**Six-axis robot arm on a pedestal, for training workshops**

**Who and why**
- Vocational colleges buy by joint tender. They need a full-size industrial arm on which students learn handling and machine tending.
- 400 a year. Use is about 1,200 hours a year each, seldom at full stretch with full load.

**Performance**
- Payload 6 kg; reach 1.6 m from the base's axis to the wrist centre.
- Load moments at the wrist: 14 N m about the fourth and fifth axes, 5.5 N m about the sixth.
- Three main axes at 90°/s or more, wrist axes at 360°/s or more.
- Repeatability ±0.1 mm.
- Serves benches all round, and can face straight back from either side.
- Reaches 1 m behind its own axis without turning the base, where a guard blocks the swing.

**Fits and interfaces**
- Tool face to ISO 9409-1-40-4-M6.
- Foot within 500 x 500 mm, cable plugs aside. Concrete floor, M16 anchors, up to 5 mm out of level.
- At most 250 kg with pedestal, for the colleges' cranes.
- Separate cabinet: six 200 V servo drives, 5.7 kW of motors in all, 24 V for brakes.
- Two 8 mm air lines and ten 24 V signals, from the foot to the upper arm.

**Safety and surroundings**
- ISO 10218-1. The arm must not drop when power fails.
- Students will overrun the main axes at full speed. No large part may be lost, and a college technician makes the repair.
- Indoors, 5 to 40 °C, grinding dust, no washing down.

**Cost**
- Works cost under €11,000 without cabinet; tooling under €90,000 for the whole arm.

**Maker**
- A medium-sized machine builder with turning, milling, gear cutting, sheet metal, welding and painting. Foundries, forges, plastics and rubber moulders, heat treaters and printing bureaus are within reach.

The designer's answer:

**What full stretch asks of the shoulder**

I start with the arm straight out and 6 kg on the flange. I split the reach into 160 mm from the base axis J1 to the shoulder J2, 680 mm to the elbow J3, and 750 mm along the forearm to the wrist centre. The forearm lies 130 mm above J3, so its true length is √(750² + 130²) = 761 mm, and the total is 1,601 mm.

The flange is 100 mm further out. The payload alone puts 6 × 9.81 × 1.54 = 91 N m on J2. With my mass estimates (lower arm 26 kg, elbow 21, forearm 10, tool head 2.3) the sum is about 442 N m. A tool whose centre of mass uses up the 14 N m at the wrist adds 8 more. This number governs the layout.

**Where the elbow motor goes**

A parallel linkage would let me leave the J3 motor and reducer, 9 kg, at the shoulder. That saves 9 × 9.81 × 0.68 = 60 N m at J2. But a linkage has to stop about 30° before the forearm comes in line with the lower arm. With J2 60° back, that leaves the wrist centre at 160 − 589 − 375 − 113 = −917 mm, and the brief wants 1 m behind. An open chain can lay the forearm level behind the elbow, which puts the wrist centre at 160 − 589 − 750 = −1,179 mm. So I carry the motor at the elbow. The lower arm stands on one side only, which lets the forearm swing past it.

For the wrist, I could put the motors at the elbow and drive through nested shafts and bevel gears. That adds play and cost to save about 2 kg. I put the J5 motor across the wrist fork, with a belt to its axis, and the J6 motor inside the tilting body.

**Gears without play**

A planetary gearbox with 3 arcminutes of play would let the wrist wander 1.4 mm at 1.6 m. I buy cycloidal reducers for J1 to J3 and strain-wave units of 50:1 for the wrist.

- J1: 106:1 with a 2 kW motor, 145°/s at 2,570 rpm. The reducer is rated 490 N m.
- J2: 164:1 with the same motor, 105°/s at 2,870 rpm. The motor gives 6.4 × 164 × 0.8 = 840 N m; the reducer is rated 412 N m, with a peak of 1,029.
- J3: 107.7:1 with 1 kW, 170°/s at 3,050 rpm. Holding the stretched forearm takes about 130 N m of its 245.
- J4 and J5: belts of 1.2:1 before the reducers, 441 and 435°/s. Their ratings are 51 and 21 N m against 14.
- J6: direct, 522°/s, 11 N m against 5.5.

The wrist motors turn at up to 4,410 rpm, under their limit of 5,000. Every motor has a spring-applied brake, meant to hold the arm in a power cut. J2 asks 450 / 164 = 2.7 N m of its brake; the brakes' torques aren't specified yet, and must be before the motors are ordered.

J2 is over its reducer's life rating at full stretch: 450 against 412 N m. By the usual 10/3 power law, life there falls to about three quarters. The duty seldom goes there, so I would keep this unit rather than carry a larger, dearer one, and ask the buyer before it is ordered whether the shorter life will do.

J4's own crossed-roller bearing carries the whole forearm. I estimate 97 N m of tilt at rest with the load at the flange, against 258 allowed in running. A fast start raises it to 233, so the controller must take at least 0.35 s to bring J2 and J3 to speed, and longer with a tool that holds its load further out. That leaves barely a tenth on estimated masses, so the time has to be set again once the parts are weighed. An emergency stop at J3's peak makes it 483, against about 1,500 allowed at rest.

**Stops that students will hit**

A fixed stop 30 mm wide and a dog 20 mm wide at 153 mm radius would end J1 about 9° short of straight back. Instead, the stop swings on a pin and tips 33° either way onto a rubber pad, and J1 ends at 181.6°. Stretched out, the arm has about 65 kg m² about J1, so an overrun brings ½ × 65 × 2.53² = 208 J; the share of the motor's rotor, geared 106:1, has still to be added. The mild-steel stop is meant to bend and be changed by drawing its pivot.

At J2 a rubber buffer with a steel core meets a lug on the swivel. I estimate up to 90 kN once the rubber is flat. Two 12 mm dowels, sunk 13 mm into the arm, then press on it with 90,000 / (2 × 12 × 13) = 288 MPa, or 326 over the 11.5 mm that bear between the chamfers of dowel and hole. That is just over the yield of ductile iron, 310 MPa, and about twice that of cast A356-T6, 165 MPa. So the lower arm is iron, though aluminium would relieve J2 by some tens of N m, and the dowels must still be made thicker or sunk deeper. J3 stops on two 25 mm pins in polyurethane tubes.

**Nine castings and no dies**

Nine designs have hollow, rounded shapes: base, swivel, lower arm, elbow housing, forearm tube, wrist neck, wrist fork, tilting body and side cover. Dies for nine would break the €90,000 limit, while patterns for sand casting fit a run of 400. They ask for draft, cores with proper openings, and 2 to 3 mm of stock on machined faces. Base and swivel are ductile iron too. From the elbow outward I use A356-T6, because each kilogram at J3 costs J2 6.7 N m.

The lower arm has both joint faces and both bores cut in one set-up, which keeps J2 and J3 parallel. The hood over the J4 motor is 1.5 mm sheet, laser-cut and bent.

The pedestal is a 200 mm square tube between two plates, about 51 kg. Its top is faced after welding, since welding pulls it out of flat. Four M16 threads in the floor plate take levelling screws. The anchors have 10 mm of thread to spare above their nuts, enough for a floor 5 mm out.

**Leads through five turning joints**

Power, signals and air enter at the rear of the base. The harness lies once round inside it and rises through a lined tube in J1, 46 mm clear. It has 1.02 m free, so half a turn twists it by 176° per metre. It then runs inside the lower arm and loops over the elbow to a closed junction box under the hood. The hood is open in front, so only the box keeps dust from the terminals.

The wrist leads must pass through J4. Its reducer is therefore hollow, and its motor stands beside it on a belt. At J5 the two J6 leads wind in flat coils on a spool, each in its own chamber, so they bend without twisting.

**Putting it together, and getting back in**

The J1 reducer, swivel and base go together first and are bolted to the pedestal. The lower arm follows, centred by a locating piece before its screws go in, then the elbow. Forearm tube and J4 reducer are joined on the bench, because their screws enter from behind. The wrist is also built on the bench. The motors of J1 to J5 come out with four screws each, J4's once the hood is off and J5's once the side covers are; that of J6 comes out with its reducer, by eight, once the tool flange is off and its leads are freed from their spool. Each brake leaves with its motor, so the arm would fall on the technician who draws that of J2 or J3. So the arm is first driven to zero, with the lower arm upright and the forearm level, and a pin locks the joint through the two holes that also serve for zeroing. Either joint then holds 130 N m, or 138 with a tool that uses up the 14 N m at the wrist. At J2 the pin sits 128 mm from the axis and takes 1,075 N, 67 mm out from the swivel's eye. That bends a 12 mm pin to 425 MPa, where quenched and tempered 42CrMo4 yields at 900; a 10 mm pin would see 734. The J3 pin has a shorter span and sees less. Both pins are to come in the box, 90 and 55 mm long and stamped with their joint, with heads that stop them short of the harness; they aren't in the model yet. If a dead motor can't bring the arm to zero, the college's crane holds it in a sling until the new motor is in. The wrist's belt and plugs lie under two side covers. Outputs have no dowels, so each axis is zeroed after assembly with a pin, key or gauge.

**Check against the brief**

- Payload 6 kg: missed as a lasting load at full stretch, where J2 is 7 to 9 % over its reducer's life rating, though under half its peak. This goes to the buyer as a question.
- Reach: met, 1,601 mm. Behind: met, 1,179 mm. All round: met, ±180°.
- Speeds: met; the slowest main axis makes 105°/s, the slowest wrist axis 435°/s.
- Wrist moments: met as steady torques, with ratings of 51, 21 and 11 N m.
- Repeatability: to be tested.
- Tool face: met, four M6 on a 40 mm circle, with a 50 mm spigot and a 25 mm recess.
- Foot: met, 420 x 426 mm over the connector levers. Floor 5 mm out: met.
- Mass: met, 216 kg by estimate.
- Supply: met, 200 V and 5.7 kW. Air and signals: met, two 8 mm lines and a 12-contact socket.
- No drop: brakes on all six axes, to be tested; with the J2 or J3 motor out, a lock pin, still to be drawn, or the crane holds the arm. ISO 10218-1: to be assessed with the cabinet.
- Overruns: to be tested; the blows are estimates. That no large part is lost isn't shown: J2's buffer dowels must change, and the load on the reducers and J4's bearing has to be worked out first.
- Dust and temperature: to be tested.
- Works cost and tooling: not costed; both need quotes before release. Sand castings, a shared motor for J1 and J2, and catalogue reducers serve them.

Two more limits remain. The bare flange passes the fork by only 5 mm when J5 is folded right back, so a tool shortens that range. The hood's blanks and the cast edges where cuts run out need hand work.

design.py (build123d, millimetres) builds the pieces and their assembly, and ends with product, the parts list, where each made piece names the folder of its shop programs. Its other words: bodies: what moves as one, the first standing still; joins: how the copies of a body hold; joints: a tree, each at 0 in the pose drawn; holds_by: the pair that keeps a setting, or hand, or load; stops: copies that meet at the end of a range; couples: gears, screws, belts and cables; followers: pushed along until they touch; cables: drawn only; order: each copy with the way it comes from, and how far; show: about six seconds of the product at work; stands: false if it is held, hung or bolted down; mounted: what a wall, door or bench holds; pushed: stays until it is moved on; yearly: how many are made in a year; spec: the ratings, loads, sizes and flows of such a product; drives: what moves each axis; tools: tool points with their payload; unit: two parts of one bought reducer or screw. Part 1 of 5:

FILE: design.py
"""Six-axis industrial robot arm, 6 kg payload, 1.6 m reach, on its pedestal."""

import math
from bisect import bisect
from functools import cache
from itertools import accumulate, zip_longest
from typing import NamedTuple

from build123d import *


# ---------------------------------------------------------------- axes and pose
MOUNT_Z = 200  # the mounting face above the floor
SHOULDER_Y, SHOULDER_Z = 160, 410  # J2 from the J1 axis and the mounting face
ARM_LENGTH = 680  # J2 to J3
ELBOW_RISE = 130  # J3 to the J4 axis
WRIST_Y = 750  # J3 to the wrist centre, along J4
FLANGE_Z = 100  # wrist centre to the tool face
POSE_J2, POSE_J3, POSE_J5 = -49, 68, 71  # positive is forward and down
RANGES = {"J1": (-180, 180), "J2": (-60, 140), "J3": (-155, 80), "J4": (-170, 170), "J5": (-180, 180), "J6": (-360, 360)}

# ---------------------------------------------------------------- shop standards
DRAFT = 1.2
STOCK = 3  # on machined faces of the large castings
LIGHT_STOCK = 2  # on those of the wrist
LEAD_IN = 0.6
EDGE_BREAK = 0.3  # on the cut edges that a hand meets
BLEND = 2.5  # in the inside corners of the castings
PILOT_PLAY = 0.04  # off the diameter of each spigot
BEARING_FIT, BEARING_FLOAT = 0.02, 0.4  # a support bearing has one tight ring; the other slides, since the reducer beside it locates the joint
DOWEL_PRESS, DOWEL_SLIP = 0.04, 0.02  # under and over a dowel
RUN_GAP = 0.05  # between the parts of a bought unit
DRILL_POINT = 140
PITCH = {3: 0.5, 4: 0.7, 5: 0.8, 6: 1, 8: 1.25, 10: 1.5, 12: 1.75, 16: 2}
CLEARANCE = {3: 3.4, 4: 4.5, 5: 5.5, 6: 6.6, 8: 9, 10: 11, 12: 13.5, 16: 17.5}
CAP_HEAD = {3: (5.5, 2.5), 4: (7, 3), 5: (8.5, 4), 6: (10, 5), 8: (13, 6), 10: (16, 8), 16: (24, 14)}  # ISO 4762: across, key
SUNK_HEAD = 2.24  # ISO 10642: across, in diameters
SHEET, SHEET_R = 1.5, 1.5
CLINCH_HOLE, STANDOFF_HOLE = 5.4, 4.2
CORD, GROOVE_DEPTH, GROOVE_WIDTH = 3.55, 2.8, 4.8  # O-rings of the main axes
PORT, PORT_PITCH, SEALING_RING = 10, 1, (10.2, 14, 1)  # DIN 908 plugs on DIN 7603 rings; each grease room has an inlet and an outlet
FINE_CORD, FINE_DEPTH, FINE_WIDTH = 2, 1.55, 2.8  # and the small ones
THIN_CORD, THIN_DEPTH, THIN_WIDTH = 1, 0.75, 1.4  # and those of J6
GASKET, GASKET_FITTED = 1, 0.8
TIE_W, TIE_T = 3.6, 1  # cable ties
ZERO_SLOT, ZERO_PIN = (6, 3), 12  # an axis is mastered with a key across two slots (width, depth) or a pin through two holes

# ---------------------------------------------------------------- pedestal
FLOOR_PLATE, PLATE_T, FLOOR_CORNER = 420, 20, 20
ANCHOR_PITCH, JACK_PITCH = 354, 280
COLUMN, COLUMN_WALL, COLUMN_R = 200, 10, 20
FOOT, FOOT_T, FOOT_CORNER, BOLT_PITCH = 330, 20, 20, 280
TOP_PLATE_HOLE, TOP_PLATE_T = 120, 18  # faced flat to 0.1 after welding
BASE_DOWEL, DOWEL_SINK = (12, 28), 12

# ---------------------------------------------------------------- base (z from the mounting face)
BASE_R_FOOT, BASE_R_TOP, BASE_TOP, BASE_WALL = 140, 116, 205, 9
BASE_CEILING = 181  # the heads of the J1 carrier screws bear here
BASE_HOLE = 92
BOX_HALF, BOX_REAR, BOX_TOP = 94, -178, 184
BOX_WINDOW, BOX_WINDOW_Z = (156, 152), 92
PANEL_W, PANEL_H, PANEL_T, PANEL_Z = 180, 180, 5, 93
SOCKET_PITCH, SOCKET_W, SOCKET_HOLES_W = 58, 43, 32  # Han B bulkhead housings
TALL_SOCKET, SHORT_SOCKET = 103, 70  # their hole spacing: sizes 16 B and 6 B
SOCKET_Z, SHORT_SOCKET_Z = 110, 124
AIR_X, AIR_Z, EARTH_X = (-40, 4), 28, 50
STOP_BLOCK_W, STOP_BLOCK_FRONT, STOP_BLOCK_TOP = 122, -130, 238
STOP_Y, STOP_Z, STOP_T, STOP_REACH = -153, 198, 20, 68
STOP_W, STOP_TIP_R = (30, 24), 5  # across its pivot and its tip
STOP_POCKET, STOP_PLAY, STOP_FLOOR = 106, 2, 181
STOP_PIN, STOP_PIN_L = 12, 45
PAD_PIN = (16, 50)
STOP_PAD, STOP_PAD_REACH = (PAD_PIN[0], 24, STOP_T), 30  # a rubber tube on a pin (bore, outside, length), and how far up the stop it bears
STOP_LEAN, STOP_SWING = 15, 33  # tipped by its whole swing, it stops J1 at 181.6 degrees
NICHE_X, NICHE_W, NICHE_Z = -108, 44, 131
DRAIN_R, DRAIN_Z, DRAIN_D, DRAIN_RING = 56, 190, 5, 8  # the grease outlet of J1, under its reducer
NAME_PLATE, NAME_PLATE_T, NAME_PLATE_AT = (76, 54), 0.8, (-136, 138)

# ---------------------------------------------------------------- J1: hollow cycloidal reducer, RV-50C size
J1_SEAT, J1_CARRIER_D, J1_CARRIER_PCD = 201, 176, 130
J1_CASE_D, J1_CASE_Z, J1_PILOT, J1_CASE_PCD = 232, (220, 268), 182, 208
J1_HUB_D, J1_HUB_TOP, J1_HUB_PCD = 110, 285, 96
J1_RATIO = 32.54  # centre gear to carrier, both seen from the case, which the motor rides on
TUBE_D, TUBE_BORE, TUBE_FLANGE, TUBE_PCD, TUBE_TOP = 56, 50, 86, 76, 330
LINER_D, LINER_BORE, LINER_FLANGE_T = TUBE_BORE + 0.09, 46, 3
J1_MODULE, PINION_TEETH, WHEEL_TEETH, BACKLASH = 2, 22, 72, 0.1
WHEEL_Z, WHEEL_W, WHEEL_BORE = 282, 16, 60
J1_BEARING, J1_BALL, J1_BEARING_Z = (70, 90, 10), 5.5, 302  # 6814
J1_SEAL, J1_SEAL_Z = (TUBE_D, 72, 8), J1_BEARING_Z + J1_BEARING[2] + 1
J1_MOTOR_ANGLE = 163.5

# ---------------------------------------------------------------- swivel
SWIVEL_R, SWIVEL_TOP, CENTRE_BOSS_TOP = 117, 323, 328
PAD, PAD_TOP, WELL_D, WELL_FLOOR = 136, 335, 60, 277
UPRIGHT_X, UPRIGHT_R, UPRIGHT_WEB = (32, 76), 103, 14
UPRIGHT_BACK = ((17, 442), (-48, 397), (-76, 350))  # the line of its rear rib
EYE_AT, EYE_R, EYE_X = (150, 538), 16, (44, 62)
ZERO_PAD_Y, ZERO_PAD_W, ZERO_PAD_Z, ZERO_HOLE_PITCH = -128, 92, 286, 26
DOG_W, DOG_R, DOG_Z, DOG_FLARE = 20, (125, 174), 244, 18  # the finger that meets the swinging stop widens upward by this angle
DOG_SHELF, DOG_ROOT = (-46, 50), 40  # it hangs from a shelf that is cast into the table and the upright
GLAND_Y, GLAND_Z, GLAND_THREAD, GLAND_PITCH, GLAND_REACH, HARNESS_D = -8, 374, 36, 1.5, 22, 25
GLAND_BODY, GLAND_TIES = (44, 42), (15, 33)  # across its flats and long; the two ties on the swivel's gland, from the wall
CLIP_T, HARNESS_CLIP = 2, (HARNESS_D, 15, 6, 20.5)  # cushioned P-clips: bore, width, screw, and its distance from the bore
HARNESS_X, HARNESS_BRACKET_T, BASE_CLIP_Y = -11, 8, -135  # in the base
LOOP_GUIDE, LOOP_GUIDE_AT, LOOP_GUIDE_LEAN = (70, 15, 6, 43), (-52, 156), 35  # a wide clip in which the rising leg of the J1 loop turns freely: y and z of its screw, and its lean
BATTERY_X, BATTERY_Y, BATTERY_Z = -71, -44, 330
BATTERY_W, BATTERY_H, BATTERY_D, BRACKET_T = 128, 126, 36.5, 2
BOARD_W, BOARD_H, BOARD_T, BOARD_Z, BOARD_RISE = 120, 84, 1.6, 64, 3
BOARD_R, BOARD_PLUG, CELLS, CELL_PITCH, HOLDER_PEG = 2, (41, -37), 6, 18, (6, 23.25)

# ---------------------------------------------------------------- lower arm (z along it, x across the robot)
ARM_FACE, ARM_INNER, ARM_PARTING, ARM_OUTER = 122, 124, 148, (189, 177)
ARM_HUB_R, ARM_TIP_R, ARM_WAIST_R, ARM_EDGE_R, ARM_WALL, ARM_WEB = 92, 72, 2150, (7, 12), 8.5, 16
HUB_RECESS, TIP_RECESS, CABLE_MOUTH, MOUTH_REACH = 136, 108, 60, 108
BUFFER_R, BUFFER_X, BUFFER_ARC, BUFFER_HOLES = (88, 110), 86, (-26, 52), (-14, 12, 38)
CORE_R, CORE_ARC, CORE_T, LUG_END = (90, 108), (-21, 47), 20, 121  # the steel inside the buffer, and the end of the lug that it meets
J2_LUG_R, J2_LUG_BLEND = (88, 118), 4  # that lug's radii about J2, and the blend round its root
BUFFER_DOWEL, BUFFER_DOWEL_SINK = (12, 28), 13  # two dowels between the screws carry the blow into the arm
USER_PADS, USER_PAD, USER_HOLE_PITCH = (165, 480), (64, 20, 3), 44  # for the clamps of a tool's hoses
J2_PLUG, J3_PLUG = (44, 82, 8, 66, 8), (26, 52, 12, 40, 6)  # locating pieces: spigot, flange, its thickness, bolt circle, screw

# ---------------------------------------------------------------- elbow housing and hood (y forward, z up, from J3)
J3_PAD, J3_PAD_X, DRUM_X, DRUM_R = 94, 12, (57, 105), 75
NECK_X = 92
LUG_AT, LUG_R, LUG_X = (11, -94), 14, (81, 103)
J3_RIB_W, J3_PORT_Z = 22, -54
POST_X, POST_BOSS, POST_PIN, POST_PAD = 120, 56, (25, 80), (25.1, 45, 28)  # the two stops of J3: one cast block, two pins and their polyurethane tubes
POST_PLAY = 0.05  # the pins are bonded in with retaining compound, so that the block bears no hoop stress
POST_REACH, J3_OVERRUN = (75, 85), 2.5  # how far from J3 they meet the arm, and how many degrees past each end of its range
NECK_GLAND, GLAND_SLANT, GLAND_SEAT = (88, 28, 158), 35, 52  # the harness enters between the stops, where the arm never comes
BRIDGE_Y, BRIDGE_Z = (-24, 12), (178, 236)
CASE_LEFT, CASE_Y, CASE_Z = -100, (40, 84), (76, 160)
BARREL_R, BARREL_FRONT = 64, 128
HOOD_X, HOOD_REAR, HOOD_Z = (-100, 94), -290, (68, 243)
HOOD_KNEE = ((53, HOOD_Z[0]), (HOOD_X[1] - SHEET, 149))  # the slanted wall that clears the drum
HOOD_TONGUE, HOOD_NOTCH = 38, (174, 150)
LEAD_TIE_AT, LEAD_TIE_TURN, LEAD_BUNDLE = (-89.8, 16, 168.4), 172, (12.4, 5.6, 2.7)  # the tie round the two J5 leads at that notch
TAB_W, TAB_H, LAP = 24, 17, 16
TAB_HOLE = 9  # the lid screws keep clear of the bends
ELBOW_FITTINGS, FITTING_HOLE = ((-259, 197), (-259, 165)), 16.5
USER_SOCKET, USER_SOCKET_HOLES, USER_SOCKET_D = (-250, 112), 32, 30
HOOD_HOLES = ((-80, 224), (-80, 183), (-133, 211), (-133, 170))
CONDUIT_D, CONDUIT_THREAD, CONDUIT_RISE, CONDUIT_REACH = 14, 20, 22, 24  # and the elbows at its ends
CONDUIT_ENDS = ((-215, 0.24, 135), (-172, 0.5, 0))  # on the slanted wall: y, share of its height, and turn from up the slope
CONDUIT_CLIP, CONDUIT_CLIP_AT = (CONDUIT_D, 12, 4, 14), (-262, 186)
GROMMET_AT, HOOD_EARTH_AT = (-10, -75), (-72, -150)
STRAP_X, STRAP_W, STRAP_T, STRAP_R, STRAP_Z = 33, 24, 5, 7.5, 22
JUNCTION_AT, JUNCTION = (-5, -222), (80, 110, 85)

# ---------------------------------------------------------------- J4 and forearm (from the J4 axis)
J4_WALL, J4_SEAT, J4_OUTPUT_BACK, J4_FACE = 85, 94, 102, 130
J4_FIXED_D, J4_FIXED_PCD, J4_OUTPUT_D, J4_OUTPUT_PCD, J4_BOSS = 85, 74, 110, 101, 60
# The unit's crossed-roller bearing carries the forearm: it allows 258 N m of tilt in running and about 1500 at rest. Weight and payload take 97.
# The controller brings J2 and J3 to full speed in 0.35 s at the least, which makes it 233; an emergency stop at the peak of J3 makes it 483, or 1.6 kN on the worst case screw.
J4_SHAFT, J4_SHAFT_BORE, J4_SHAFT_END, J4_SHAFT_PCD = 40, 26, 54, 33
SLEEVE_D, SLEEVE_BORE, SLEEVE_FLANGE, SLEEVE_START = 24, 20, 58, 46
BELT_PITCH, BELT_W, BELT_T, PITCH_LINE = 5, 9, 1.6, 0.57  # HTD 5M
PULLEY_W, PULLEY_FLANGE = 10, 2
PULLEY_HUB, END_WASHER, END_GAP = 26, (20, 4), 0.5  # a washer draws each keyed pulley onto its shaft's shoulder, and stays this far off the shaft's end
GROOVE_5M, GROOVE_5M_ROOT, GROOVE_5M_TIP, GROOVE_5M_FLARE = 2.2, 1.6, 0.5, 6  # HTD 5M pulley groove: depth, root radius, tip radius and flank angle
J4_TEETH, J4_CENTRES, J4_MOTOR_ANGLE, J4_BELT_Y = (30, 36), 64.8, 190.7, 55  # belt 295-5M
WAVE_RATIO = 50
MOTOR_PLATE_T, PLATE_SLOT_PITCH, SLOT_TRAVEL, HOOK_HOLE = 5, (36, 74), 3, 5
BELT_CASE_R, GUARD, GUARD_AT, GUARD_HOLES, GROMMET_HOLE = 42, (84, 93), (11, -3.5), ((40, 29), (40, -37)), 26
BELT_GAP = 2  # milled into the cored belt case, round the belt's back and beyond its edge
FOREARM_R, FOREARM_WALL, FOREARM_ROOT_T, FOREARM_SCREWS = 46, 6, 12, 12
FOREARM_PADS, FOREARM_PAD = (290, 410), (20, 16, 4)
FLARE_START, FOREARM_SEAT, FOREARM_END, FOREARM_END_R, FOREARM_PCD, FOREARM_PILOT = 435, 472, 487, 65, 112, 84
SCALLOP_W, SCALLOP_FLOOR = 18, 49

# ---------------------------------------------------------------- wrist
NECK_END, WRIST_HALF, WRIST_R, WRIST_FULLNESS = 548, 80, 50, 4.5
NECK_BORE, NECK_SEAT, NECK_SCREWS = 70, 538, ((72, 0), (65, 35), (65, -35))
FORK_FLANGE_END, CHEEK_X, SLOT_END = 563, (41, 55), 642
J5_TEETH, J5_CENTRES, J5_MOTOR_X, J5_BELT_X = (20, 24), 150, 44, 57.5  # belt 410-5M
COVER_T, COVER_WALL, COVER_POCKET = 21, 4, 38
COVER_SCREWS = ((-105, 44), (-105, -44), (-22, 44), (-22, -44), (44.5, 0))
J5_FACE, J5_OUTPUT_D, J5_OUTPUT_PCD, J5_CASE_D, J5_FLANGE_D, J5_FLANGE_X, J5_CASE_PCD, J5_SHAFT = 30, 44, 26, 58, 76, 48, 68, 10
J5_BEARING, J5_BEARING_X = (25, 37, 7), -34  # 6805
TRUNNION_D, TRUNNION_FLANGE, TRUNNION_PCD, TRUNNION_BORE, TRUNNION_X = 45, 65, 55, 20, -50
TRUNNION_MOUTH, V_RING = (38, 7), (35, 43, 6)  # where the J6 leads open out into their coils; the seat, outside and fitted width of a V-35A
SPOOL_STEM, SPOOL_DRUM, SPOOL_D, SPOOL_WALL, SPOOL_PLAY = 16.4, 22, 71, 1.5, 0.8  # the spool of those coils, and its gap to the trunnion
SPOOL_X, SPOOL_PITCH, SPOOL_FLANGE = -57.5, 5.6, 1.2  # the inner face of its first flange, the step to the next, and their thickness
SPOOL_TIE, SPOOL_ARC = 120, (-25, 125)  # the angle about J5 at which the leads are tied, and the span of the drum from there
SPOOL_RING_T, SPOOL_KEY = 2, 4  # the ring that turns it
POWER_D, ENCODER_D = 5.5, 4  # the leads of the wrist's motors; both of J6 are 4
COUPLER, COUPLER_AT, MOUNT_T, MOUNT_REACH = (13, 25, 8.3), (674, 24), 3, 13  # the two couplers of the J6 leads on their tie mounts, under the left cover
J5_PLUG, J5_POST_SIZES, J5_PLUG_Z = (12, 14, 12), ((8, 5, 5), (6, 7, 5)), 6.5  # the two plugs on the J5 motor's tail, and their sockets, neither of which takes the other's plug
TILT_HALF, TILT_TAIL, NOSE_R, NOSE_END = 29, -61, 39, 78
CORED_PLAY, MILLED_PLAY, TILT_MOUTH = 3, 1.5, 13  # round the J6 motor and its outlet: in the cored room, and in its milled mouth, which is this deep
J6_SEAT, ADAPTER_T, J6_CASE_D, J6_CASE_PCD, J6_BOSS, J6_FACE, J6_OUTPUT_PCD = 50, 10, 62, 56, 30, 85, 17
J6_OUTLET, J6_OUTLET_Z, LEAD_RIB = (11, 12, 5), 24, (26, 33)  # the motor's lead outlet (width, length, height), its end, and the rib over its groove (width, reach)
J6_HUB, J6_HUB_Z, J6_SET_Z, J6_CASE_RING = 18, 59, 61.7, 45
TOOL_D, TOOL_BACK = 62, 82
TOOL_PCD, TOOL_SPIGOT, TOOL_SPIGOT_L, TOOL_RECESS, TOOL_RECESS_DEPTH = 40, 50, 6, 25, 10  # ISO 9409-1-40-4-M6: spigot h8, recess H7
H8_PLAY = 0.02


class Motor(NamedTuple):
    """An AC servo motor with brake and absolute encoder; the shaft points along +z from its flange."""
    frame: float
    length: float
    flange: float
    spigot: float
    spigot_h: float
    pcd: float
    screw: int
    shaft: float
    shaft_l: float
    key: tuple = ()  # width, height, length; without one the shaft has a flat
    end_screw: int = 0
    collar: float = 10  # a keyed shaft's shoulder stands this far out from the flange
    key_from: float = 1.5  # and its key this far from the shoulder


class Shaft(NamedTuple):
    """The keyed input shaft of a reducer."""
    shaft: float
    shaft_l: float
    key: tuple
    end_screw: int
    collar: float
    key_from: float


MAIN_MOTOR = Motor(130, 280, 12, 110, 6, 145, 8, 22, 40, (8, 7, 25), 6)  # such motors come with an 8 mm key, one size over the standard's; ordered with a short shaft
J3_MOTOR = Motor(86, 220, 9, 80, 4, 100, 5, 16, 35, (5, 5, 18), 5)
J4_MOTOR = Motor(60, 135, 6, 50, 3, 70, 4, 14, 30, (5, 5, 16), 4, 4)
J5_MOTOR = J4_MOTOR._replace(length=108, shaft_l=22.5)  # ordered with a short shaft
J6_MOTOR = Motor(40, 102, 5, 30, 2.5, 46, 3, 8, 25)
J5_INPUT = Shaft(J5_SHAFT, J5_MOTOR_X + J5_MOTOR.shaft_l, (3, 3, 10), 4, CHEEK_X[1] + 0.5, 0.5)
MOTOR_SEAM = 0.8
MAIN_SOCKETS, J3_SOCKETS = (135, 250), (135, 195)  # power and encoder, behind the flange
J4_SOCKETS, J5_SOCKET = (90, 120), 104
MAIN_PLUGS, J3_PLUGS = (26, 22), (16, 12)  # their coupling threads differ, so that a power plug cannot go on an encoder


class Cycloid(NamedTuple):
    """A solid cycloidal reducer."""
    body: float
    back: float
    flange: float
    flange_t: float
    case_pcd: float
    case_screw: int
    output: float
    face: float
    output_pcd: float
    output_screw: int
    output_count: int
    o_ring: float
    plug: float


J2_REDUCER = Cycloid(134, 20, 159, 22, 147, 6, 122, ARM_FACE - UPRIGHT_X[1], 96, 8, 9, 109, J2_PLUG[0])  # RV-42N size
J3_REDUCER = Cycloid(113, 23, 133, 14, 123, 5, 102, 31, 70, 10, 6, 87.5, J3_PLUG[0])  # RV-25N size
CASE_SCREWS = 16


class InputGear(NamedTuple):
    """A keyed hub, a neck and the teeth of a reducer's sun gear, which meshes with the spur gears on its cranks."""
    motor: Motor
    hub: float
    hub_l: float
    relief: float  # the chamfer on the hub's end, which clears the hob
    module: float
    teeth: int
    shift: float
    spur_teeth: int
    start: float
    end: float


CYCLOID_PINS, SPUR_W, CRANK_D = 40, 7, 12
J2_GEAR = InputGear(MAIN_MOTOR, 38, 37, 9, 1, 13, 0.3, 53, 51, 60)  # 1 + 40 x 53 / 13 = 164.08
J3_GEAR = InputGear(J3_MOTOR, 28, 32, 3.5, 0.8, 18, 0, 48, 64, 75)  # 1 + 40 x 48 / 18 = 107.67


# ================================================================ modelling kit
WAYS = {"+X": (1, 0, 0), "-X": (-1, 0, 0), "+Y": (0, 1, 0), "-Y": (0, -1, 0), "+Z": (0, 0, 1), "-Z": (0, 0, -1),
        "/G": (math.cos(math.radians(GLAND_SLANT)), math.sin(math.radians(GLAND_SLANT)), 0)}  # the last is the slanted axis of the elbow's gland
ACROSS = {"X": ((0, 1, 0), (0, 0, 1)), "Y": ((1, 0, 0), (0, 0, 1)), "Z": ((1, 0, 0), (0, 1, 0)), "G": ((0, 0, 1),)}
ADD, CUT, KEEP = Mode.ADD, Mode.SUBTRACT, Mode.INTERSECT


def on(way, at=(0, 0, 0)):
    """The plane through a point that looks along a way."""
    return Plane(origin=at, x_dir=ACROSS[way[1]][0], z_dir=WAYS[way])


def polar(r, angle):
    return r * math.cos(math.radians(angle)), r * math.sin(math.radians(angle))


def spots(axis, centre, pairs):
    """Points across an axis: pairs are (y, z) for X, (x, z) for Y and (x, y) for Z."""
    u, v = map(Vector, ACROSS[axis])
    return [Vector(centre) + u * a + v * b for a, b in pairs]


def ring(axis, centre, pcd, count, phase=0):
    return spots(axis, centre, [polar(pcd / 2, phase + 360 * k / count) for k in range(count)])


def corners(w, h):
    return [(a * w / 2, b * h / 2) for a, b in ((1, 1), (-1, 1), (-1, -1), (1, -1))]


def lifted(points, way, by):
    return [Vector(p) + Vector(WAYS[way]) * by for p in points]


def outline(plane, points, radius=0):
    """A closed sketch on a plane; a third number rounds that corner."""
    with BuildSketch(plane) as sketch:
        Polygon(*[p[:2] for p in points], align=None)
        for p in points:
            if r := (p[2] if len(p) > 2 else radius):
                fillet(sketch.vertices().sort_by_distance((*p[:2], 0))[0], r)
    return sketch.sketch


def oblong(plane, w, h, r=0, at=(0, 0)):
    return outline(plane, [(at[0] + a, at[1] + b) for a, b in corners(w, h)], r)


def disc(plane, d):
    with BuildSketch(plane) as sketch:
        Circle(d / 2)
    return sketch.sketch


def pull(sketch, way, length, taper=0, mode=ADD):
    """Extrudes a sketch along a way, narrowing by its draft."""
    facing = [f if f.normal_at().dot(Vector(WAYS[way])) > 0 else -f for f in sketch.faces()]
    if not taper:
        return extrude(facing, amount=length, mode=mode)
    plain = Solid.extrude(facing[0], Vector(WAYS[way]) * length)
    sides = plain.faces().filter_by(lambda f: abs(f.normal_at().dot(Vector(WAYS[way]))) < 0.5)
    return add(plain.draft(sides, on(way, facing[0].center()), taper), mode=mode)


def between(plane, ys, zs, r):
    return oblong(plane, ys[1] - ys[0], zs[1] - zs[0], r, (sum(ys) / 2, sum(zs) / 2))


def drafted(xs, ys, height, r=0, taper=DRAFT, mode=ADD, plane=Plane.XY):
    """A block with draft both ways from a parting plane."""
    with BuildPart() as both:
        for side in (1, -1):
            base = between(plane, xs, ys, r).face()
            extrude(base if base.normal_at().dot(plane.z_dir) * side > 0 else -base, amount=height, taper=taper)
    add(both.part, mode=mode)


def rod(plane, d, start, end, mode=ADD):
    add(Solid.make_cylinder(d / 2, abs(end - start), plane.offset(min(start, end))), mode=mode)


def block(xs, ys, zs, mode=ADD):
    add(Solid.make_box(*(abs(b - a) for a, b in (xs, ys, zs)), Plane((min(xs), min(ys), min(zs)))), mode=mode)


def turn(profile, plane=Plane.XY, mode=ADD):
    """Revolves a profile of (radius, height) points about a plane's normal."""
    through = Plane(origin=plane.origin, x_dir=plane.x_dir, z_dir=-plane.y_dir)
    revolve(outline(through, profile).faces(), Axis(plane.origin, plane.z_dir), mode=mode)


def broken(profile):
    """The profile with each corner that has a third number chamfered by it."""
    out = []
    for before, p, after in zip(profile[-1:] + profile[:-1], profile, profile[1:] + profile[:1]):
        here = Vector(*p[:2])
        out += [tuple(here + (Vector(*q[:2]) - here).normalized() * p[2])[:2] for q in (before, after)] if len(p) > 2 else [p]
    return out


def level(part, axis, at):
    """The edges that lie in a plane across an axis."""
    i = "XYZ".index(axis)
    return ShapeList(e for e in part.edges() if all(abs(tuple(e @ t)[i] - at) < 0.01 for t in (0, 0.3, 0.6, 1)))


class Holes(NamedTuple):
    """Like holes, sunk from their points against a way. kind: drill, tap or ream. head: a counterbore's diameter and its height over the points. fine: a fine thread's pitch."""
    way: str
    points: list
    d: float
    depth: float
    kind: str = "drill"
    through: bool = True
    head: tuple = ()
    fine: float = 0

    def pitch(self):
        return self.fine or PITCH.get(self.d, 0)

    def core(self):
        """The diameter and depth of the drill that goes first."""
        d = {"tap": round(self.d - self.pitch() + 0.001, 1), "ream": round(self.d - 0.3, 1), "drill": self.d}[self.kind]
        return d, self.depth + (0 if self.through else {"tap": 2 * self.pitch(), "ream": 1, "drill": 0}[self.kind])

    def cut(self):
        r, (core, deep) = self.d / 2, self.core()
        side = [(0, self.head[1]), (self.head[0] / 2, self.head[1]), (self.head[0] / 2, 0), (r, 0)] if self.head else [(0, 0), (r, 0)]
        if self.kind == "ream":
            side[-1:] = [(r + 0.3, 0), (r, -0.3)]
        side += [(r, -self.depth)] + ([(core / 2, -self.depth), (core / 2, -deep)] if deep > self.depth else [])
        side += [(0, -deep - (0 if self.through else core / 2 / math.tan(math.radians(DRILL_POINT / 2))))]
        tool = Solid.revolve(Face(Wire.make_polygon([(a, 0, b) for a, b in side])), 360, Axis.Z)
        add([tool.moved(on(self.way, p).location) for p in self.points], mode=CUT)

    def threads(self):
        return [{"male": False, "d": self.d, "pitch": self.pitch(), "from": list(p), "to": list(q)} for p, q in zip(self.points, lifted(self.points, self.way, -self.depth))]


def clear(way, points, screw, depth, head=()):
    return Holes(way, points, CLEARANCE[screw], depth, head=head)


def tapped(way, points, screw, depth, through=False):
    return Holes(way, points, screw, depth, "tap", through)


def grease_port(way, point, proud):
    """A tapped hole for a screw plug, with a spot face for its sealing ring."""
    return Holes(way, [point], PORT, 12, "tap", False, (18, proud), PORT_PITCH)


class Bore(NamedTuple):
    """A stepped bore sunk from a point against a way: (diameter, depth) from the mouth inward; a third item marks a seat, which has a lead-in."""
    way: str
    at: tuple
    steps: list

    def cut(self):
        side, top = [(0, 0)], 0
        for d, depth, *seat in self.steps:
            side += [(d / 2 + LEAD_IN, -top), (d / 2, -top - LEAD_IN)] if seat else [(d / 2, -top)]
            side, top = side + [(d / 2, -depth)], depth
        turn(side + [(0, -top)], on(self.way, self.at), CUT)


class Flat(NamedTuple):
    """A milled face that looks along a way: all within its size (a diameter, or two sides with corners of r) is gone up to its height."""
    way: str
    at: tuple
    size: object
    height: float
    r: float = 0

    def cut(self):
        plane = on(self.way, self.at)
        pull(oblong(plane, *self.size, self.r) if isinstance(self.size, tuple) else disc(plane, self.size), self.way, self.height, mode=CUT)


def machine(cuts):
    for feature in cuts.values():
        feature.cut()


def zero_slot(way, at, length, along):
    """A mastering slot, sunk at a point of a face; it runs along the first (0) or second (1) axis across its way."""
    width, depth = ZERO_SLOT
    return Flat(way, lifted([at], way, -depth)[0], (width, length) if along else (length, width), depth + 1, 2.6)


def gear_outline(plane, module, teeth, shift=0, play=BACKLASH):
    """Involute teeth of 20 degrees, the first on +x."""
    pitch, angle = module * teeth / 2, math.radians(20)
    base, root, tip = pitch * math.cos(angle), pitch - (1.25 - shift) * module, pitch + (1 + shift) * module
    unroll = lambda r: math.tan(a := math.acos(min(base / r, 1))) - a
    half = lambda r: math.degrees(((math.pi / 2 + 2 * shift * math.tan(angle)) * module - play) / (2 * pitch) + unroll(pitch) - unroll(r))
    radii = [max(base, root) + (tip - max(base, root)) * (k / 4) ** 1.5 for k in range(5)]
    edges = []
    for k in range(teeth):
        middle = 360 * k / teeth
        for side in (-1, 1):
            edges.append(Edge.make_spline([Vector(polar(r, middle + side * half(r))) for r in radii]))
            if root < base:
                edges.append(Edge.make_line(polar(root, middle + side * half(base)), polar(base, middle + side * half(base))))
        edges.append(Edge.make_three_point_arc(*[polar(tip, middle + side * half(tip)) for side in (-1, 0, 1)]))
        edges.append(Edge.make_three_point_arc(*[polar(root, middle + a) for a in (half(radii[0]), 180 / teeth, 360 / teeth - half(radii[0]))]))
    return Face(Wire(edges)).moved(plane.location)


def wrist_section(y, half_w, half_h, fullness):
    """A section across the forearm, round at a fullness of 2 and nearly square at 6, with draft from its widest line."""
    edges, lean = [], math.tan(math.radians(2 * DRAFT)) * half_h
    for high in (half_h, -half_h):
        turns = [k * math.pi / 400 for k in range(401)]
        rise = [abs(math.sin(t)) ** (2 / fullness) if 0 < k < 400 else 0 for k, t in enumerate(turns)]
        fine = [Vector((half_w - lean * r) * math.copysign(abs(math.cos(t)) ** (2 / fullness), math.cos(t)), y, high * r) for t, r in zip(turns, rise)]
        run = [0, *accumulate((b - a).length for a, b in zip(fine, fine[1:]))]
        marks = [(bisect(run, s := run[-1] * k / 12) - 1, s) for k in range(1, 12)]
        points = [fine[0], *(fine[i] + (fine[i + 1] - fine[i]) * ((s - run[i]) / (run[i + 1] - run[i])) for i, s in marks), fine[-1]]
        ways = [Vector(-lean, 0, way * high).normalized() * (run[-1] / 12) for way in (1, -1)]
        edges.append(Edge.make_spline(points, ways, parameters=list(range(13)), scale=False))
    return Wire(edges)


def bent(plane, path, t, r):
    """The section of bent sheet: path is its outer face, turning left at each corner, with the metal on the left."""
    points = [Vector(*p) for p in path]
    lefts = [Vector(-(b - a).Y, (b - a).X).normalized() for a, b in zip(points, points[1:])]
    mitres = [lefts[0], *((a + b) / (1 + a.dot(b)) for a, b in zip(lefts, lefts[1:])), lefts[-1]]
    bends = [0, *[1] * (len(points) - 2), 0]
    outer = [(p.X, p.Y, b * (r + t)) for p, b in zip(points, bends)]
    inner = [((p + m * t).X, (p + m * t).Y, b * r) for p, m, b in zip(points, mitres, bends)]
    return outline(plane, outer + inner[::-1])


def flange(at, out, up, width, height, t=SHEET, r=SHEET_R, relief=True):
    """Folds a flange up from a sheet's edge. at: the middle of the outer corner; out: the way off the edge; up: the way it stands."""
    out, up = Vector(WAYS[out]), Vector(WAYS[up])
    plane = Plane(origin=at, x_dir=out, z_dir=out.cross(up))
    if relief:
        extrude(oblong(plane, 2 * (r + t + t / 2), 2 * t, at=(0, 0)).faces(), amount=width / 2 + t, both=True, mode=CUT)
    extrude(bent(plane, [(-r - 2 * t, 0), (0, 0), (0, height)], t, r).faces(), amount=width / 2, both=True)


# ================================================================ pedestal
def square_plate(side, corner):
    with BuildSketch() as sketch:
        Rectangle(side, side)
        chamfer(sketch.vertices(), corner)
        fillet(sketch.vertices(), corner / 2)
    return sketch.sketch


ANCHORS = spots("Z", (0, 0, PLATE_T), corners(ANCHOR_PITCH, ANCHOR_PITCH))
JACKS = tapped("+Z", spots("Z", (0, 0, PLATE_T), corners(JACK_PITCH, JACK_PITCH)), 16, PLATE_T, True)
DOWELS = [(-148, -114), (148, 114)]
TOP_PLATE_CUTS = dict(
    top=Flat("+Z", (0, 0, TOP_PLATE_T), (FOOT + 10, FOOT + 10), PLATE_T - TOP_PLATE_T + 1),
    bolts=tapped("+Z", spots("Z", (0, 0, TOP_PLATE_T), corners(BOLT_PITCH, BOLT_PITCH)), 16, TOP_PLATE_T, True),
    dowels=Holes("+Z", spots("Z", (0, 0, TOP_PLATE_T), DOWELS), BASE_DOWEL[0] - DOWEL_PRESS, DOWEL_SINK, "ream", False))
COLUMN_H = MOUNT_Z - PLATE_T - TOP_PLATE_T


def make_floor_plate():
    with BuildPart() as plate:
        pull(square_plate(FLOOR_PLATE, FLOOR_CORNER), "+Z", PLATE_T)
        Holes("+Z", ANCHORS, 20, PLATE_T).cut()
        JACKS.cut()
    return plate.part


def make_column():
    with BuildPart() as column:
        with BuildSketch():
            RectangleRounded(COLUMN, COLUMN, COLUMN_R)
            RectangleRounded(COLUMN - 2 * COLUMN_WALL, COLUMN - 2 * COLUMN_WALL, COLUMN_R - COLUMN_WALL, mode=CUT)
        extrude(amount=COLUMN_H)
    return column.part


def top_plate_blank():
    with BuildPart() as blank:
        pull(square_plate(FOOT + 4, FOOT_CORNER), "+Z", PLATE_T)
        rod(Plane.XY, TOP_PLATE_HOLE, 0, PLATE_T, CUT)
    return blank.part


def make_top_plate():
    with BuildPart() as plate:
        add(top_plate_blank())
        machine(TOP_PLATE_CUTS)
    return plate.part


# ================================================================ base
@cache
def base_form():
    """The outside as cast: foot, cone, connector box, the block for the swinging stop and the niche of the grease plug."""
    low, rear = -STOCK, BOX_REAR - 20
    with BuildPart() as box:
        pull(oblong(Plane.XY.offset(low), 2 * BOX_HALF, -rear, 6, (0, rear / 2)), "+Z", BOX_TOP - low, DRAFT)
        fillet(level(box.part, "Z", BOX_TOP), 2)
    with BuildPart() as stop:
        deep = STOP_BLOCK_FRONT - rear - 5
        pull(oblong(Plane.XY.offset(BOX_TOP - 4), STOP_BLOCK_W, deep, 5, (0, STOP_BLOCK_FRONT - deep / 2)), "+Z", STOP_BLOCK_TOP - BOX_TOP + 4, DRAFT)
        fillet(level(stop.part, "Z", STOP_BLOCK_TOP), 2)
    with BuildPart() as form:
        pull(Pos(0, 0, low) * square_plate(FOOT, FOOT_CORNER), "+Z", FOOT_T - low, 2 * DRAFT)
        fillet(level(form.part, "Z", FOOT_T), 3)
        turn([(0, FOOT_T - 1), (BASE_R_FOOT, FOOT_T - 1), (BASE_R_TOP, BASE_TOP + STOCK, 5), (0, BASE_TOP + STOCK)])
        fillet(level(form.part, "Z", FOOT_T).filter_by(lambda e: e.length > 800), 10)
        add(box.part)
        fillet(form.edges(Select.NEW).filter_by(lambda e: e.center().Z > 0), 2 * BLEND)
        add(stop.part)
        fillet(form.edges(Select.NEW), BLEND)
        split(bisect_by=on("+Y", (0, BOX_REAR - STOCK, 0)))
        pull(between(Plane.XY.offset(NICHE_Z), (-BASE_R_FOOT, NICHE_X), (-NICHE_W / 2, NICHE_W / 2), 5), "+Z", BASE_TOP + 2 * STOCK - NICHE_Z, -DRAFT, CUT)
    return form.part


@cache
def base_room():
    """The hollow, open at the bottom, at the top and behind the connectors.."""
    with BuildPart() as room:
        roof = BASE_CEILING - LIGHT_STOCK
        turn([(0, -10), (BASE_R_FOOT - BASE_WALL + 3, -10), (BASE_R_TOP - BASE_WALL + 3, roof, 10), (BASE_HOLE / 2, roof), (BASE_HOLE / 2, BASE_TOP + 10), (0, BASE_TOP + 10)])
        pull(oblong(on("-Y", (0, -40, BOX_WINDOW_Z)), *BOX_WINDOW, 12), "-Y", -BOX_REAR - 20)
        behind = NICHE_W / 2 + BASE_WALL
        pull(between(Plane.XY.offset(NICHE_Z - BASE_WALL), (-BASE_R_FOOT, NICHE_X + BASE_WALL), (-behind, behind), 12), "+Z", roof - NICHE_Z + BASE_WALL, mode=CUT)
    return room.part


def stop_pad_place(side):
    """Where the flank of the stop, tipped by its whole swing, meets a pad."""
    half = (STOP_W[0] + (STOP_W[1] - STOP_W[0]) * STOP_PAD_REACH / STOP_REACH + STOP_PAD[1]) / 2
    x, z, _ = Vector(half, STOP_PAD_REACH).rotate(Axis.Z, -STOP_SWING)
    return Vector(side * x, BOX_REAR, STOP_Z + z)


PANEL_SCREWS = spots("Y", (0, BOX_REAR, PANEL_Z), corners(168, 136) + corners(58, 166))
STOP_PIVOT, PAD_PINS = Vector(0, BOX_REAR, STOP_Z), [stop_pad_place(1), stop_pad_place(-1)]
DRAIN_PLUG_AT, DRAIN_SEAT = Vector(NICHE_X + 3, 0, DRAIN_Z), Vector(-DRAIN_R, 0, J1_SEAT - FINE_DEPTH)
BASE_CUTS = dict(
    sole=Flat("-Z", (0, -6, 0), (FOOT + 10, FOOT + 26), STOCK + 1),
    carrier_screws=clear("-Z", ring("Z", (0, 0, BASE_CEILING), J1_CARRIER_PCD, 9), 10, J1_SEAT - BASE_CEILING, (20, LIGHT_STOCK + 1)),
    top=Flat("+Z", (0, 0, BASE_TOP), 2 * BASE_R_TOP + 6, STOCK + 1),
    seat=Bore("+Z", (0, 0, BASE_TOP), [(J1_CARRIER_D, BASE_TOP - J1_SEAT, "seat")]),
    bolts=clear("+Z", spots("Z", (0, 0, FOOT_T - LIGHT_STOCK), corners(BOLT_PITCH, BOLT_PITCH)), 16, FOOT_T - LIGHT_STOCK, (32, LIGHT_STOCK + 1)),
    dowels=Holes("-Z", spots("Z", (0, 0, 0), corners(2 * DOWELS[1][0], 2 * DOWELS[1][1])), BASE_DOWEL[0] + DOWEL_SLIP, FOOT_T, "ream"),
    jacks=tapped("-Z", spots("Z", (0, 0, 0), corners(226, 300) + corners(232, 244)), 10, FOOT_T, True),
    pocket=Flat("+Z", (0, STOP_Y, STOP_FLOOR), (STOP_POCKET, STOP_T + STOP_PLAY), STOP_BLOCK_TOP - STOP_FLOOR + 1, 5.2),
    rear=Flat("-Y", (0, BOX_REAR, 118), (2 * BOX_HALF + 10, 250), STOCK + 1),
    panel_screws=tapped("-Y", PANEL_SCREWS, 4, 10),
    stop_pin=Holes("-Y", [STOP_PIVOT], STOP_PIN - DOWEL_PRESS, STOP_BLOCK_FRONT - BOX_REAR + 1, "ream"),
    pad_pins=Holes("-Y", PAD_PINS, PAD_PIN[0] - DOWEL_PRESS, STOP_BLOCK_FRONT - BOX_REAR + 1, "ream"),
    zero_slot=zero_slot("+Z", (0, STOP_BLOCK_FRONT - 6, STOP_BLOCK_TOP), 24, 1),  # takes the tongue of the gauge that is pinned to the swivel's zero pad
    drain=grease_port("-X", DRAIN_PLUG_AT, 4),
    drain_way=Holes("-X", [DRAIN_PLUG_AT], 6, -DRAIN_PLUG_AT.X - DRAIN_R + 2, through=False),
    drain_well=Holes("+Z", [DRAIN_SEAT], DRAIN_D, DRAIN_SEAT.Z - DRAIN_Z, through=False, head=(DRAIN_RING + 2 * FINE_CORD + 0.4, FINE_DEPTH)))


def make_base():
    with BuildPart() as base:
        add(base_form())
        add(base_room(), mode=CUT)
        machine(BASE_CUTS)
    return base.part


SOCKETS = [(-SOCKET_PITCH, SHORT_SOCKET_Z, SHORT_SOCKET), (0, SOCKET_Z, TALL_SOCKET), (SOCKET_PITCH, SOCKET_Z, TALL_SOCKET)]
PANEL_FACE = BOX_REAR - PANEL_T
SOCKET_SCREWS = [p for x, z, span in SOCKETS for p in spots("Y", (x, PANEL_FACE, z), corners(SOCKET_HOLES_W, span))]
EARTH_STUD = [Vector(EARTH_X, PANEL_FACE, AIR_Z)]
PANEL_TAPS = tapped("-Y", SOCKET_SCREWS, 4, PANEL_T, True)


def make_connector_panel():
    with BuildPart() as panel:
        pull(oblong(on("-Y", (0, BOX_REAR, PANEL_Z)), PANEL_W, PANEL_H, 5), "-Y", PANEL_T)
        for x, z, span in SOCKETS:
            pull(oblong(on("-Y", (x, BOX_REAR, z)), 35, span - 20, 3), "-Y", PANEL_T, mode=CUT)
        clear("-Y", lifted(PANEL_SCREWS, "-Y", PANEL_T), 4, PANEL_T).cut()
        Holes("-Y", [(x, PANEL_FACE, AIR_Z) for x in AIR_X], 14.5, PANEL_T).cut()
        clear("-Y", EARTH_STUD, 8, PANEL_T).cut()
        PANEL_TAPS.cut()
    return panel.part


CLIP_RISE = HARNESS_D / 2 + CLIP_T
BASE_CLIP = Vector(HARNESS_X - CLIP_RISE, BASE_CLIP_Y, SOCKET_Z - HARNESS_CLIP[3])
GUIDE_SCREW = Vector(BASE_CLIP.X, *LOOP_GUIDE_AT)
BRACKET_TAP = tapped("+X", [BASE_CLIP, GUIDE_SCREW], HARNESS_CLIP[2], HARNESS_BRACKET_T, True)


def make_harness_bracket():
    """Stands on the panel's back and keeps the twist of J1 off the contacts. Its arm carries the guide that holds the loop's twisting leg away from the fixed one.."""
    with BuildPart() as bracket:
        low, under, high, end, tip = BASE_CLIP.Z - 10, GUIDE_SCREW.Z - 14, GUIDE_SCREW.Z + 8, BASE_CLIP_Y + 11, GUIDE_SCREW.Y + 12
        side = [(BOX_REAR, low), (end, low, 5), (end, under, 10), (tip, under, 5), (tip, high, 5), (end, high, 20), (BOX_REAR, SOCKET_Z + 10)]
        pull(outline(Plane.YZ.offset(BASE_CLIP.X), side), "-X", HARNESS_BRACKET_T)
        BRACKET_TAP.cut()
    return bracket.part


STOP_HOLE = Holes("+Z", [(0, 0, STOP_T)], STOP_PIN + 0.05, STOP_T, "ream")


def make_swing_stop():
    """Stands in the base's pocket and tips over to either side, so that J1 reaches 180 degrees both ways.
    Tipped, its whole end face stays above the dog's underside, so the dog meets a flank when it comes round from the other side.
    It is what gives in an overrun: it bends over its pad pin at about 43 kN and takes up the 208 J in 5 mm, with the dog at under half its yield. Its pivot is drawn to change it."""
    root, tip = (w / 2 for w in STOP_W)
    with BuildPart() as stop:
        with BuildSketch():
            Circle(root)
            add(outline(Plane.XY, [(-root, 0), (root, 0), (tip, STOP_REACH, STOP_TIP_R), (-tip, STOP_REACH, STOP_TIP_R)]))
        extrude(amount=STOP_T)
        STOP_HOLE.cut()
    return stop.part


def rubber_tube(bore, outside, length):
    with BuildPart() as tube:
        rod(Plane.XY, outside, 0, length)
        rod(Plane.XY, bore, 0, length, CUT)
    return tube.part


def make_stop_pad():
    """Cushions the stop; once it is flat, the pin inside it takes the blow into both walls of the pocket."""
    return rubber_tube(*STOP_PAD)


def make_name_plate():
    with BuildPart() as plate:
        pull(oblong(Plane.XY, *NAME_PLATE, 3), "+Z", NAME_PLATE_T)
    return plate.part


TUBE_FLANGE_T = 4
TUBE_PROFILE = broken([(TUBE_BORE / 2, -TUBE_FLANGE_T, 1), (TUBE_FLANGE / 2, -TUBE_FLANGE_T, 0.5), (TUBE_FLANGE / 2, 0), (TUBE_D / 2, 0),
                       (TUBE_D / 2, TUBE_TOP - J1_SEAT, 1), (TUBE_BORE / 2, TUBE_TOP - J1_SEAT, 1)])
TUBE_HOLES = clear("-Z", ring("Z", (0, 0, -TUBE_FLANGE_T), TUBE_PCD, 4, 45), 4, TUBE_FLANGE_T)


def make_cable_tube():
    with BuildPart() as tube:
        turn(TUBE_PROFILE)
        TUBE_HOLES.cut()
    return tube.part

LINER_L = TUBE_TOP - J1_SEAT + TUBE_FLANGE_T
LINER_PROFILE = broken([(LINER_BORE / 2, -LINER_L, 0.8), (LINER_D / 2, -LINER_L, LEAD_IN), (LINER_D / 2, 0), (TUBE_D / 2, 0), (TUBE_D / 2, LINER_FLANGE_T, 0.5), (LINER_BORE / 2, LINER_FLANGE_T, 2)])


def make_cable_liner():
    """Keeps the cables off the steel of the tube while they twist."""
    with BuildPart() as liner:
        turn(LINER_PROFILE)
    return liner.part


WHEEL_R, PINION_R = J1_MODULE * (WHEEL_TEETH / 2 + 1), J1_MODULE * (PINION_TEETH / 2 + 1)
WHEEL_SHOULDER, WHEEL_RECESS = J1_BEARING_Z - WHEEL_Z, J1_HUB_TOP - WHEEL_Z
WHEEL_SEAT = J1_BEARING[0] + BEARING_FIT
WHEEL_TOP = WHEEL_SHOULDER + J1_BEARING[2] - 0.5
WHEEL_PROFILE = broken([(WHEEL_BORE / 2, WHEEL_RECESS), (J1_HUB_D / 2, WHEEL_RECESS), (J1_HUB_D / 2, 0, 0.5), (WHEEL_R, 0), (WHEEL_R, WHEEL_W), (37.5, WHEEL_W), (37.5, WHEEL_SHOULDER),
                        (WHEEL_SEAT / 2, WHEEL_SHOULDER), (WHEEL_SEAT / 2, WHEEL_TOP, LEAD_IN), (WHEEL_BORE / 2, WHEEL_TOP)])
WHEEL_HOLES = clear("+Z", ring("Z", (0, 0, WHEEL_W - 5.5), J1_HUB_PCD, 6), 5, WHEEL_W - 5.5 - WHEEL_RECESS, (10, 5.5))


def make_centre_wheel():
    with BuildPart() as wheel:
        turn(WHEEL_PROFILE[:4] + [(WHEEL_R + 1, 0), (WHEEL_R + 1, WHEEL_W)] + WHEEL_PROFILE[6:])
        pull(gear_outline(Plane.XY, J1_MODULE, WHEEL_TEETH), "+Z", WHEEL_TOP, mode=KEEP)
        WHEEL_HOLES.cut()
    return wheel.part


def keyway_reach(motor):
    return motor.shaft / 2 + motor.key[1] * 0.4 + 0.4


PINION_SEAT, PINION_TEETH_Z, PINION_HUB = MAIN_MOTOR.shaft_l - MAIN_MOTOR.collar + 0.5, (26, 44), 36
WASHER_D, WASHER_T = 30, 8
PINION_PROFILE = broken([(MAIN_MOTOR.shaft / 2, 0, 0.5), (PINION_HUB / 2, 0, 0.5), (PINION_HUB / 2, PINION_TEETH_Z[0]), (PINION_R, PINION_TEETH_Z[0]), (PINION_R, PINION_TEETH_Z[1]),
                         (WASHER_D / 2 + 0.25, PINION_TEETH_Z[1]), (WASHER_D / 2 + 0.25, PINION_SEAT), (MAIN_MOTOR.shaft / 2, PINION_SEAT)])


def make_j1_pinion():
    with BuildPart() as pinion:
        turn([(r + (r == PINION_R), z) for r, z in PINION_PROFILE])
        pull(gear_outline(Plane.XY, J1_MODULE, PINION_TEETH), "+Z", PINION_TEETH_Z[1], mode=KEEP)
        block((0, keyway_reach(MAIN_MOTOR)), (-MAIN_MOTOR.key[0] / 2, MAIN_MOTOR.key[0] / 2), (0, PINION_SEAT), CUT)
    return pinion.part


WASHER_HOLE = clear("+Z", [(0, 0, WASHER_T)], MAIN_MOTOR.end_screw, WASHER_T)


def make_pinion_washer():
    """Spans the pinion's bore, clear of the shaft's end, and carries the screw's whole preload into the pinion."""
    with BuildPart() as washer:
        rod(Plane.XY, WASHER_D, 0, WASHER_T)
        WASHER_HOLE.cut()
    return washer.part


# ================================================================ swivel
J1_MOTOR_AT = polar(J1_MODULE * (PINION_TEETH + WHEEL_TEETH) / 2, J1_MOTOR_ANGLE)
SHOULDER = (SHOULDER_Y, SHOULDER_Z)
SWIVEL_LOW = J1_CASE_Z[1]
SWIVEL_PARTING = SWIVEL_LOW + 2


def round_shoulder(r, angle):
    """A point about J2; the angle is from upright, positive forward."""
    return SHOULDER_Y + polar(r, angle)[1], SHOULDER_Z + polar(r, angle)[0]


@cache
def swivel_table():
    """The table over the J1 reducer, with the motor pad, the zero pad behind and the stop dog in front."""
    parting = Plane.XY.offset(SWIVEL_PARTING)
    with BuildPart() as pad:
        pull(oblong(parting, PAD + 3, PAD + 3, 8, J1_MOTOR_AT), "+Z", PAD_TOP + STOCK - SWIVEL_PARTING, DRAFT)
    with BuildPart() as zero:
        pull(oblong(parting, ZERO_PAD_W, 40, 4, (0, ZERO_PAD_Y + 17.5)), "+Z", 34, DRAFT)
        fillet(level(zero.part, "Z", SWIVEL_PARTING + 34), 2)
        pull(oblong(parting, 64, 12, 3, (0, ZERO_PAD_Y + 3.5)), "-Z", 28, DRAFT)
    with BuildPart() as dog:
        drop = SWIVEL_PARTING - DOG_Z
        root = DOG_W / 2 + drop * math.tan(math.radians(DOG_FLARE))
        pull(outline(on("-Y", (0, DOG_R[1], 0)), [(DOG_W / 2, DOG_Z), (root, SWIVEL_PARTING), (-root, SWIVEL_PARTING), (-DOG_W / 2, DOG_Z)]), "-Y", DOG_R[1] - DOG_R[0])
        pull(between(parting, DOG_SHELF, DOG_R, 0), "-Z", drop, DRAFT, KEEP)
        fillet(dog.edges().filter_by(lambda e: DOG_Z + 1 < e.center().Z < SWIVEL_PARTING - 1), 4)
        pull(between(parting, DOG_SHELF, (J1_PILOT / 2, DOG_R[1] + 8), 10), "+Z", DOG_ROOT, DRAFT)
        fillet(level(dog.part, "Z", SWIVEL_PARTING).filter_by(lambda e: abs(e.center().X) < root + 1 and DOG_R[0] - 1 < e.center().Y < DOG_R[1] + 1), 6)
    with BuildPart() as table:
        turn([(0, SWIVEL_LOW - STOCK), (SWIVEL_R - 1, SWIVEL_LOW - STOCK), (SWIVEL_R, SWIVEL_PARTING), (SWIVEL_R - 1.5, SWIVEL_TOP, 4),
              (50, SWIVEL_TOP, 4), (44, CENTRE_BOSS_TOP, 4), (0, CENTRE_BOSS_TOP)])
        pull(oblong(Plane.XY.offset(SWIVEL_TOP - 1), 78, 34, 5, (-46, BATTERY_Y - 9)), "+Z", BATTERY_Z + 2 - SWIVEL_TOP + 1, 5)
        add([zero.part, dog.part])
        fillet(table.edges(Select.NEW).filter_by(lambda e: e.center().Z > SWIVEL_PARTING + 1), BLEND)
        add(pad.part)
    return table.part


@cache
def swivel_upright():
    """The wall that carries J2: a hub, a ribbed back, the eye for J2's zero pin and the lug that the arm's buffer meets."""
    inner, outer = UPRIGHT_X
    side = Plane.YZ.offset(inner)
    with BuildPart() as wall:
        with BuildSketch(side):
            with BuildLine():
                foot = [round_shoulder(UPRIGHT_R, 150), (100, SWIVEL_PARTING + 2), (UPRIGHT_BACK[-1][0], SWIVEL_PARTING + 2), UPRIGHT_BACK[-1]]
                ThreePointArc(round_shoulder(UPRIGHT_R, -32), round_shoulder(UPRIGHT_R, 60), foot[0])
                Polyline(*foot)
                Spline(*UPRIGHT_BACK[::-1], round_shoulder(UPRIGHT_R, -32), tangents=[(0, 1), polar(1, 32)])
            make_face()
        extrude(amount=outer - inner)
        fillet(level(wall.part, "X", inner) + level(wall.part, "X", outer), 4)
        pull(outline(side, [(-62, SWIVEL_TOP + 8), (64, SWIVEL_TOP + 8), (56, 452), (-36, 391), (-62, 352)], 10), "+X", outer - inner - UPRIGHT_WEB, 4, CUT)
        fillet(level(wall.part, "X", outer - UPRIGHT_WEB), BLEND)
        rod(on("+X", (0, *SHOULDER)), 2 * UPRIGHT_R - 16, inner - STOCK, inner + 1)
        rod(on("+X", (0, *SHOULDER)), J2_REDUCER.flange + 4, outer - 1, outer + STOCK)
        eye = on("+X", (EYE_X[0], *EYE_AT))
        pull(outline(eye, [(-EYE_R - 12, -34), (EYE_R + 12, -34), (EYE_R - 2, EYE_R, 13), (2 - EYE_R, EYE_R, 13)]), "+X", EYE_X[1] - EYE_X[0])
        fillet(wall.edges(Select.NEW), BLEND)
        lug = (RANGES["J2"][0] + BUFFER_ARC[0] - 2, RANGES["J2"][1] + BUFFER_ARC[1] + 2 - 360)
        with BuildSketch(Plane.YZ.offset(outer - 6)):
            with BuildLine():
                for r in J2_LUG_R:
                    ThreePointArc(*[round_shoulder(r, a) for a in (lug[0], sum(lug) / 2, lug[1])])
                for a in lug:
                    Line(*[round_shoulder(r, a) for r in J2_LUG_R])
            make_face()
        extrude(amount=LUG_END - outer + 6, dir=(1, 0, 0))
        fillet(wall.edges(Select.NEW), J2_LUG_BLEND)
    return wall.part


@cache
def swivel_rooms():
    """The gear room over the J1 reducer with the pinion's well, and the room for the J2 input.."""
    with BuildPart() as gears:
        r, roof = J1_PILOT / 2 - STOCK, J1_BEARING_Z
        turn([(0, SWIVEL_LOW - 10), (r, SWIVEL_LOW - 10), (r - 1, roof + 5, 5), (58, roof + 5), (52, roof - 1), (26, roof - 1), (26, PAD_TOP + 25), (0, PAD_TOP + 25)])
        rod(Plane(origin=J1_MOTOR_AT), WELL_D, WELL_FLOOR, PAD_TOP + 10)
    with BuildPart() as shoulder:
        r = J2_REDUCER.body / 2 - STOCK
        turn([(0, UPRIGHT_X[0] - 10), (36, UPRIGHT_X[0] - 10), (36, 58), (r, 58), (r, UPRIGHT_X[1] + 10), (0, UPRIGHT_X[1] + 10)], on("+X", (0, *SHOULDER)))
    return gears.part, shoulder.part


def motor_seat(way, at, motor):
    """The recess for a motor's spigot, behind a step for its O-ring."""
    return Bore(way, at, [(motor.spigot + 2 * FINE_WIDTH, FINE_DEPTH), (motor.spigot, motor.spigot_h + 0.5, "seat")])


def motor_holes(way, at, motor, depth, through=False):
    return tapped(way, ring(way[1], at, motor.pcd, 4, 45), motor.screw, depth, through)


J1_CASE_PHASE = J1_MOTOR_ANGLE - 22.5
J1_PAD, J2_PAD, J2_SEAT = (*J1_MOTOR_AT, PAD_TOP), (UPRIGHT_X[0], *SHOULDER), (UPRIGHT_X[1], *SHOULDER)
BATTERY_FEET = spots("Z", (0, BATTERY_Y - 14, BATTERY_Z), [(-72, 0), (-38, 0)])
J1_VENT_AT = Vector(109, -28, 290)  # lets the air out of the gear room at the first filling
J1_PLUG_AT, J2_PLUG_AT = Vector(-119, J1_MOTOR_AT[1] - PAD / 2 + 1, 294), Vector(sum(UPRIGHT_X) / 2 - 6, SHOULDER_Y + UPRIGHT_R - 2, SHOULDER_Z)
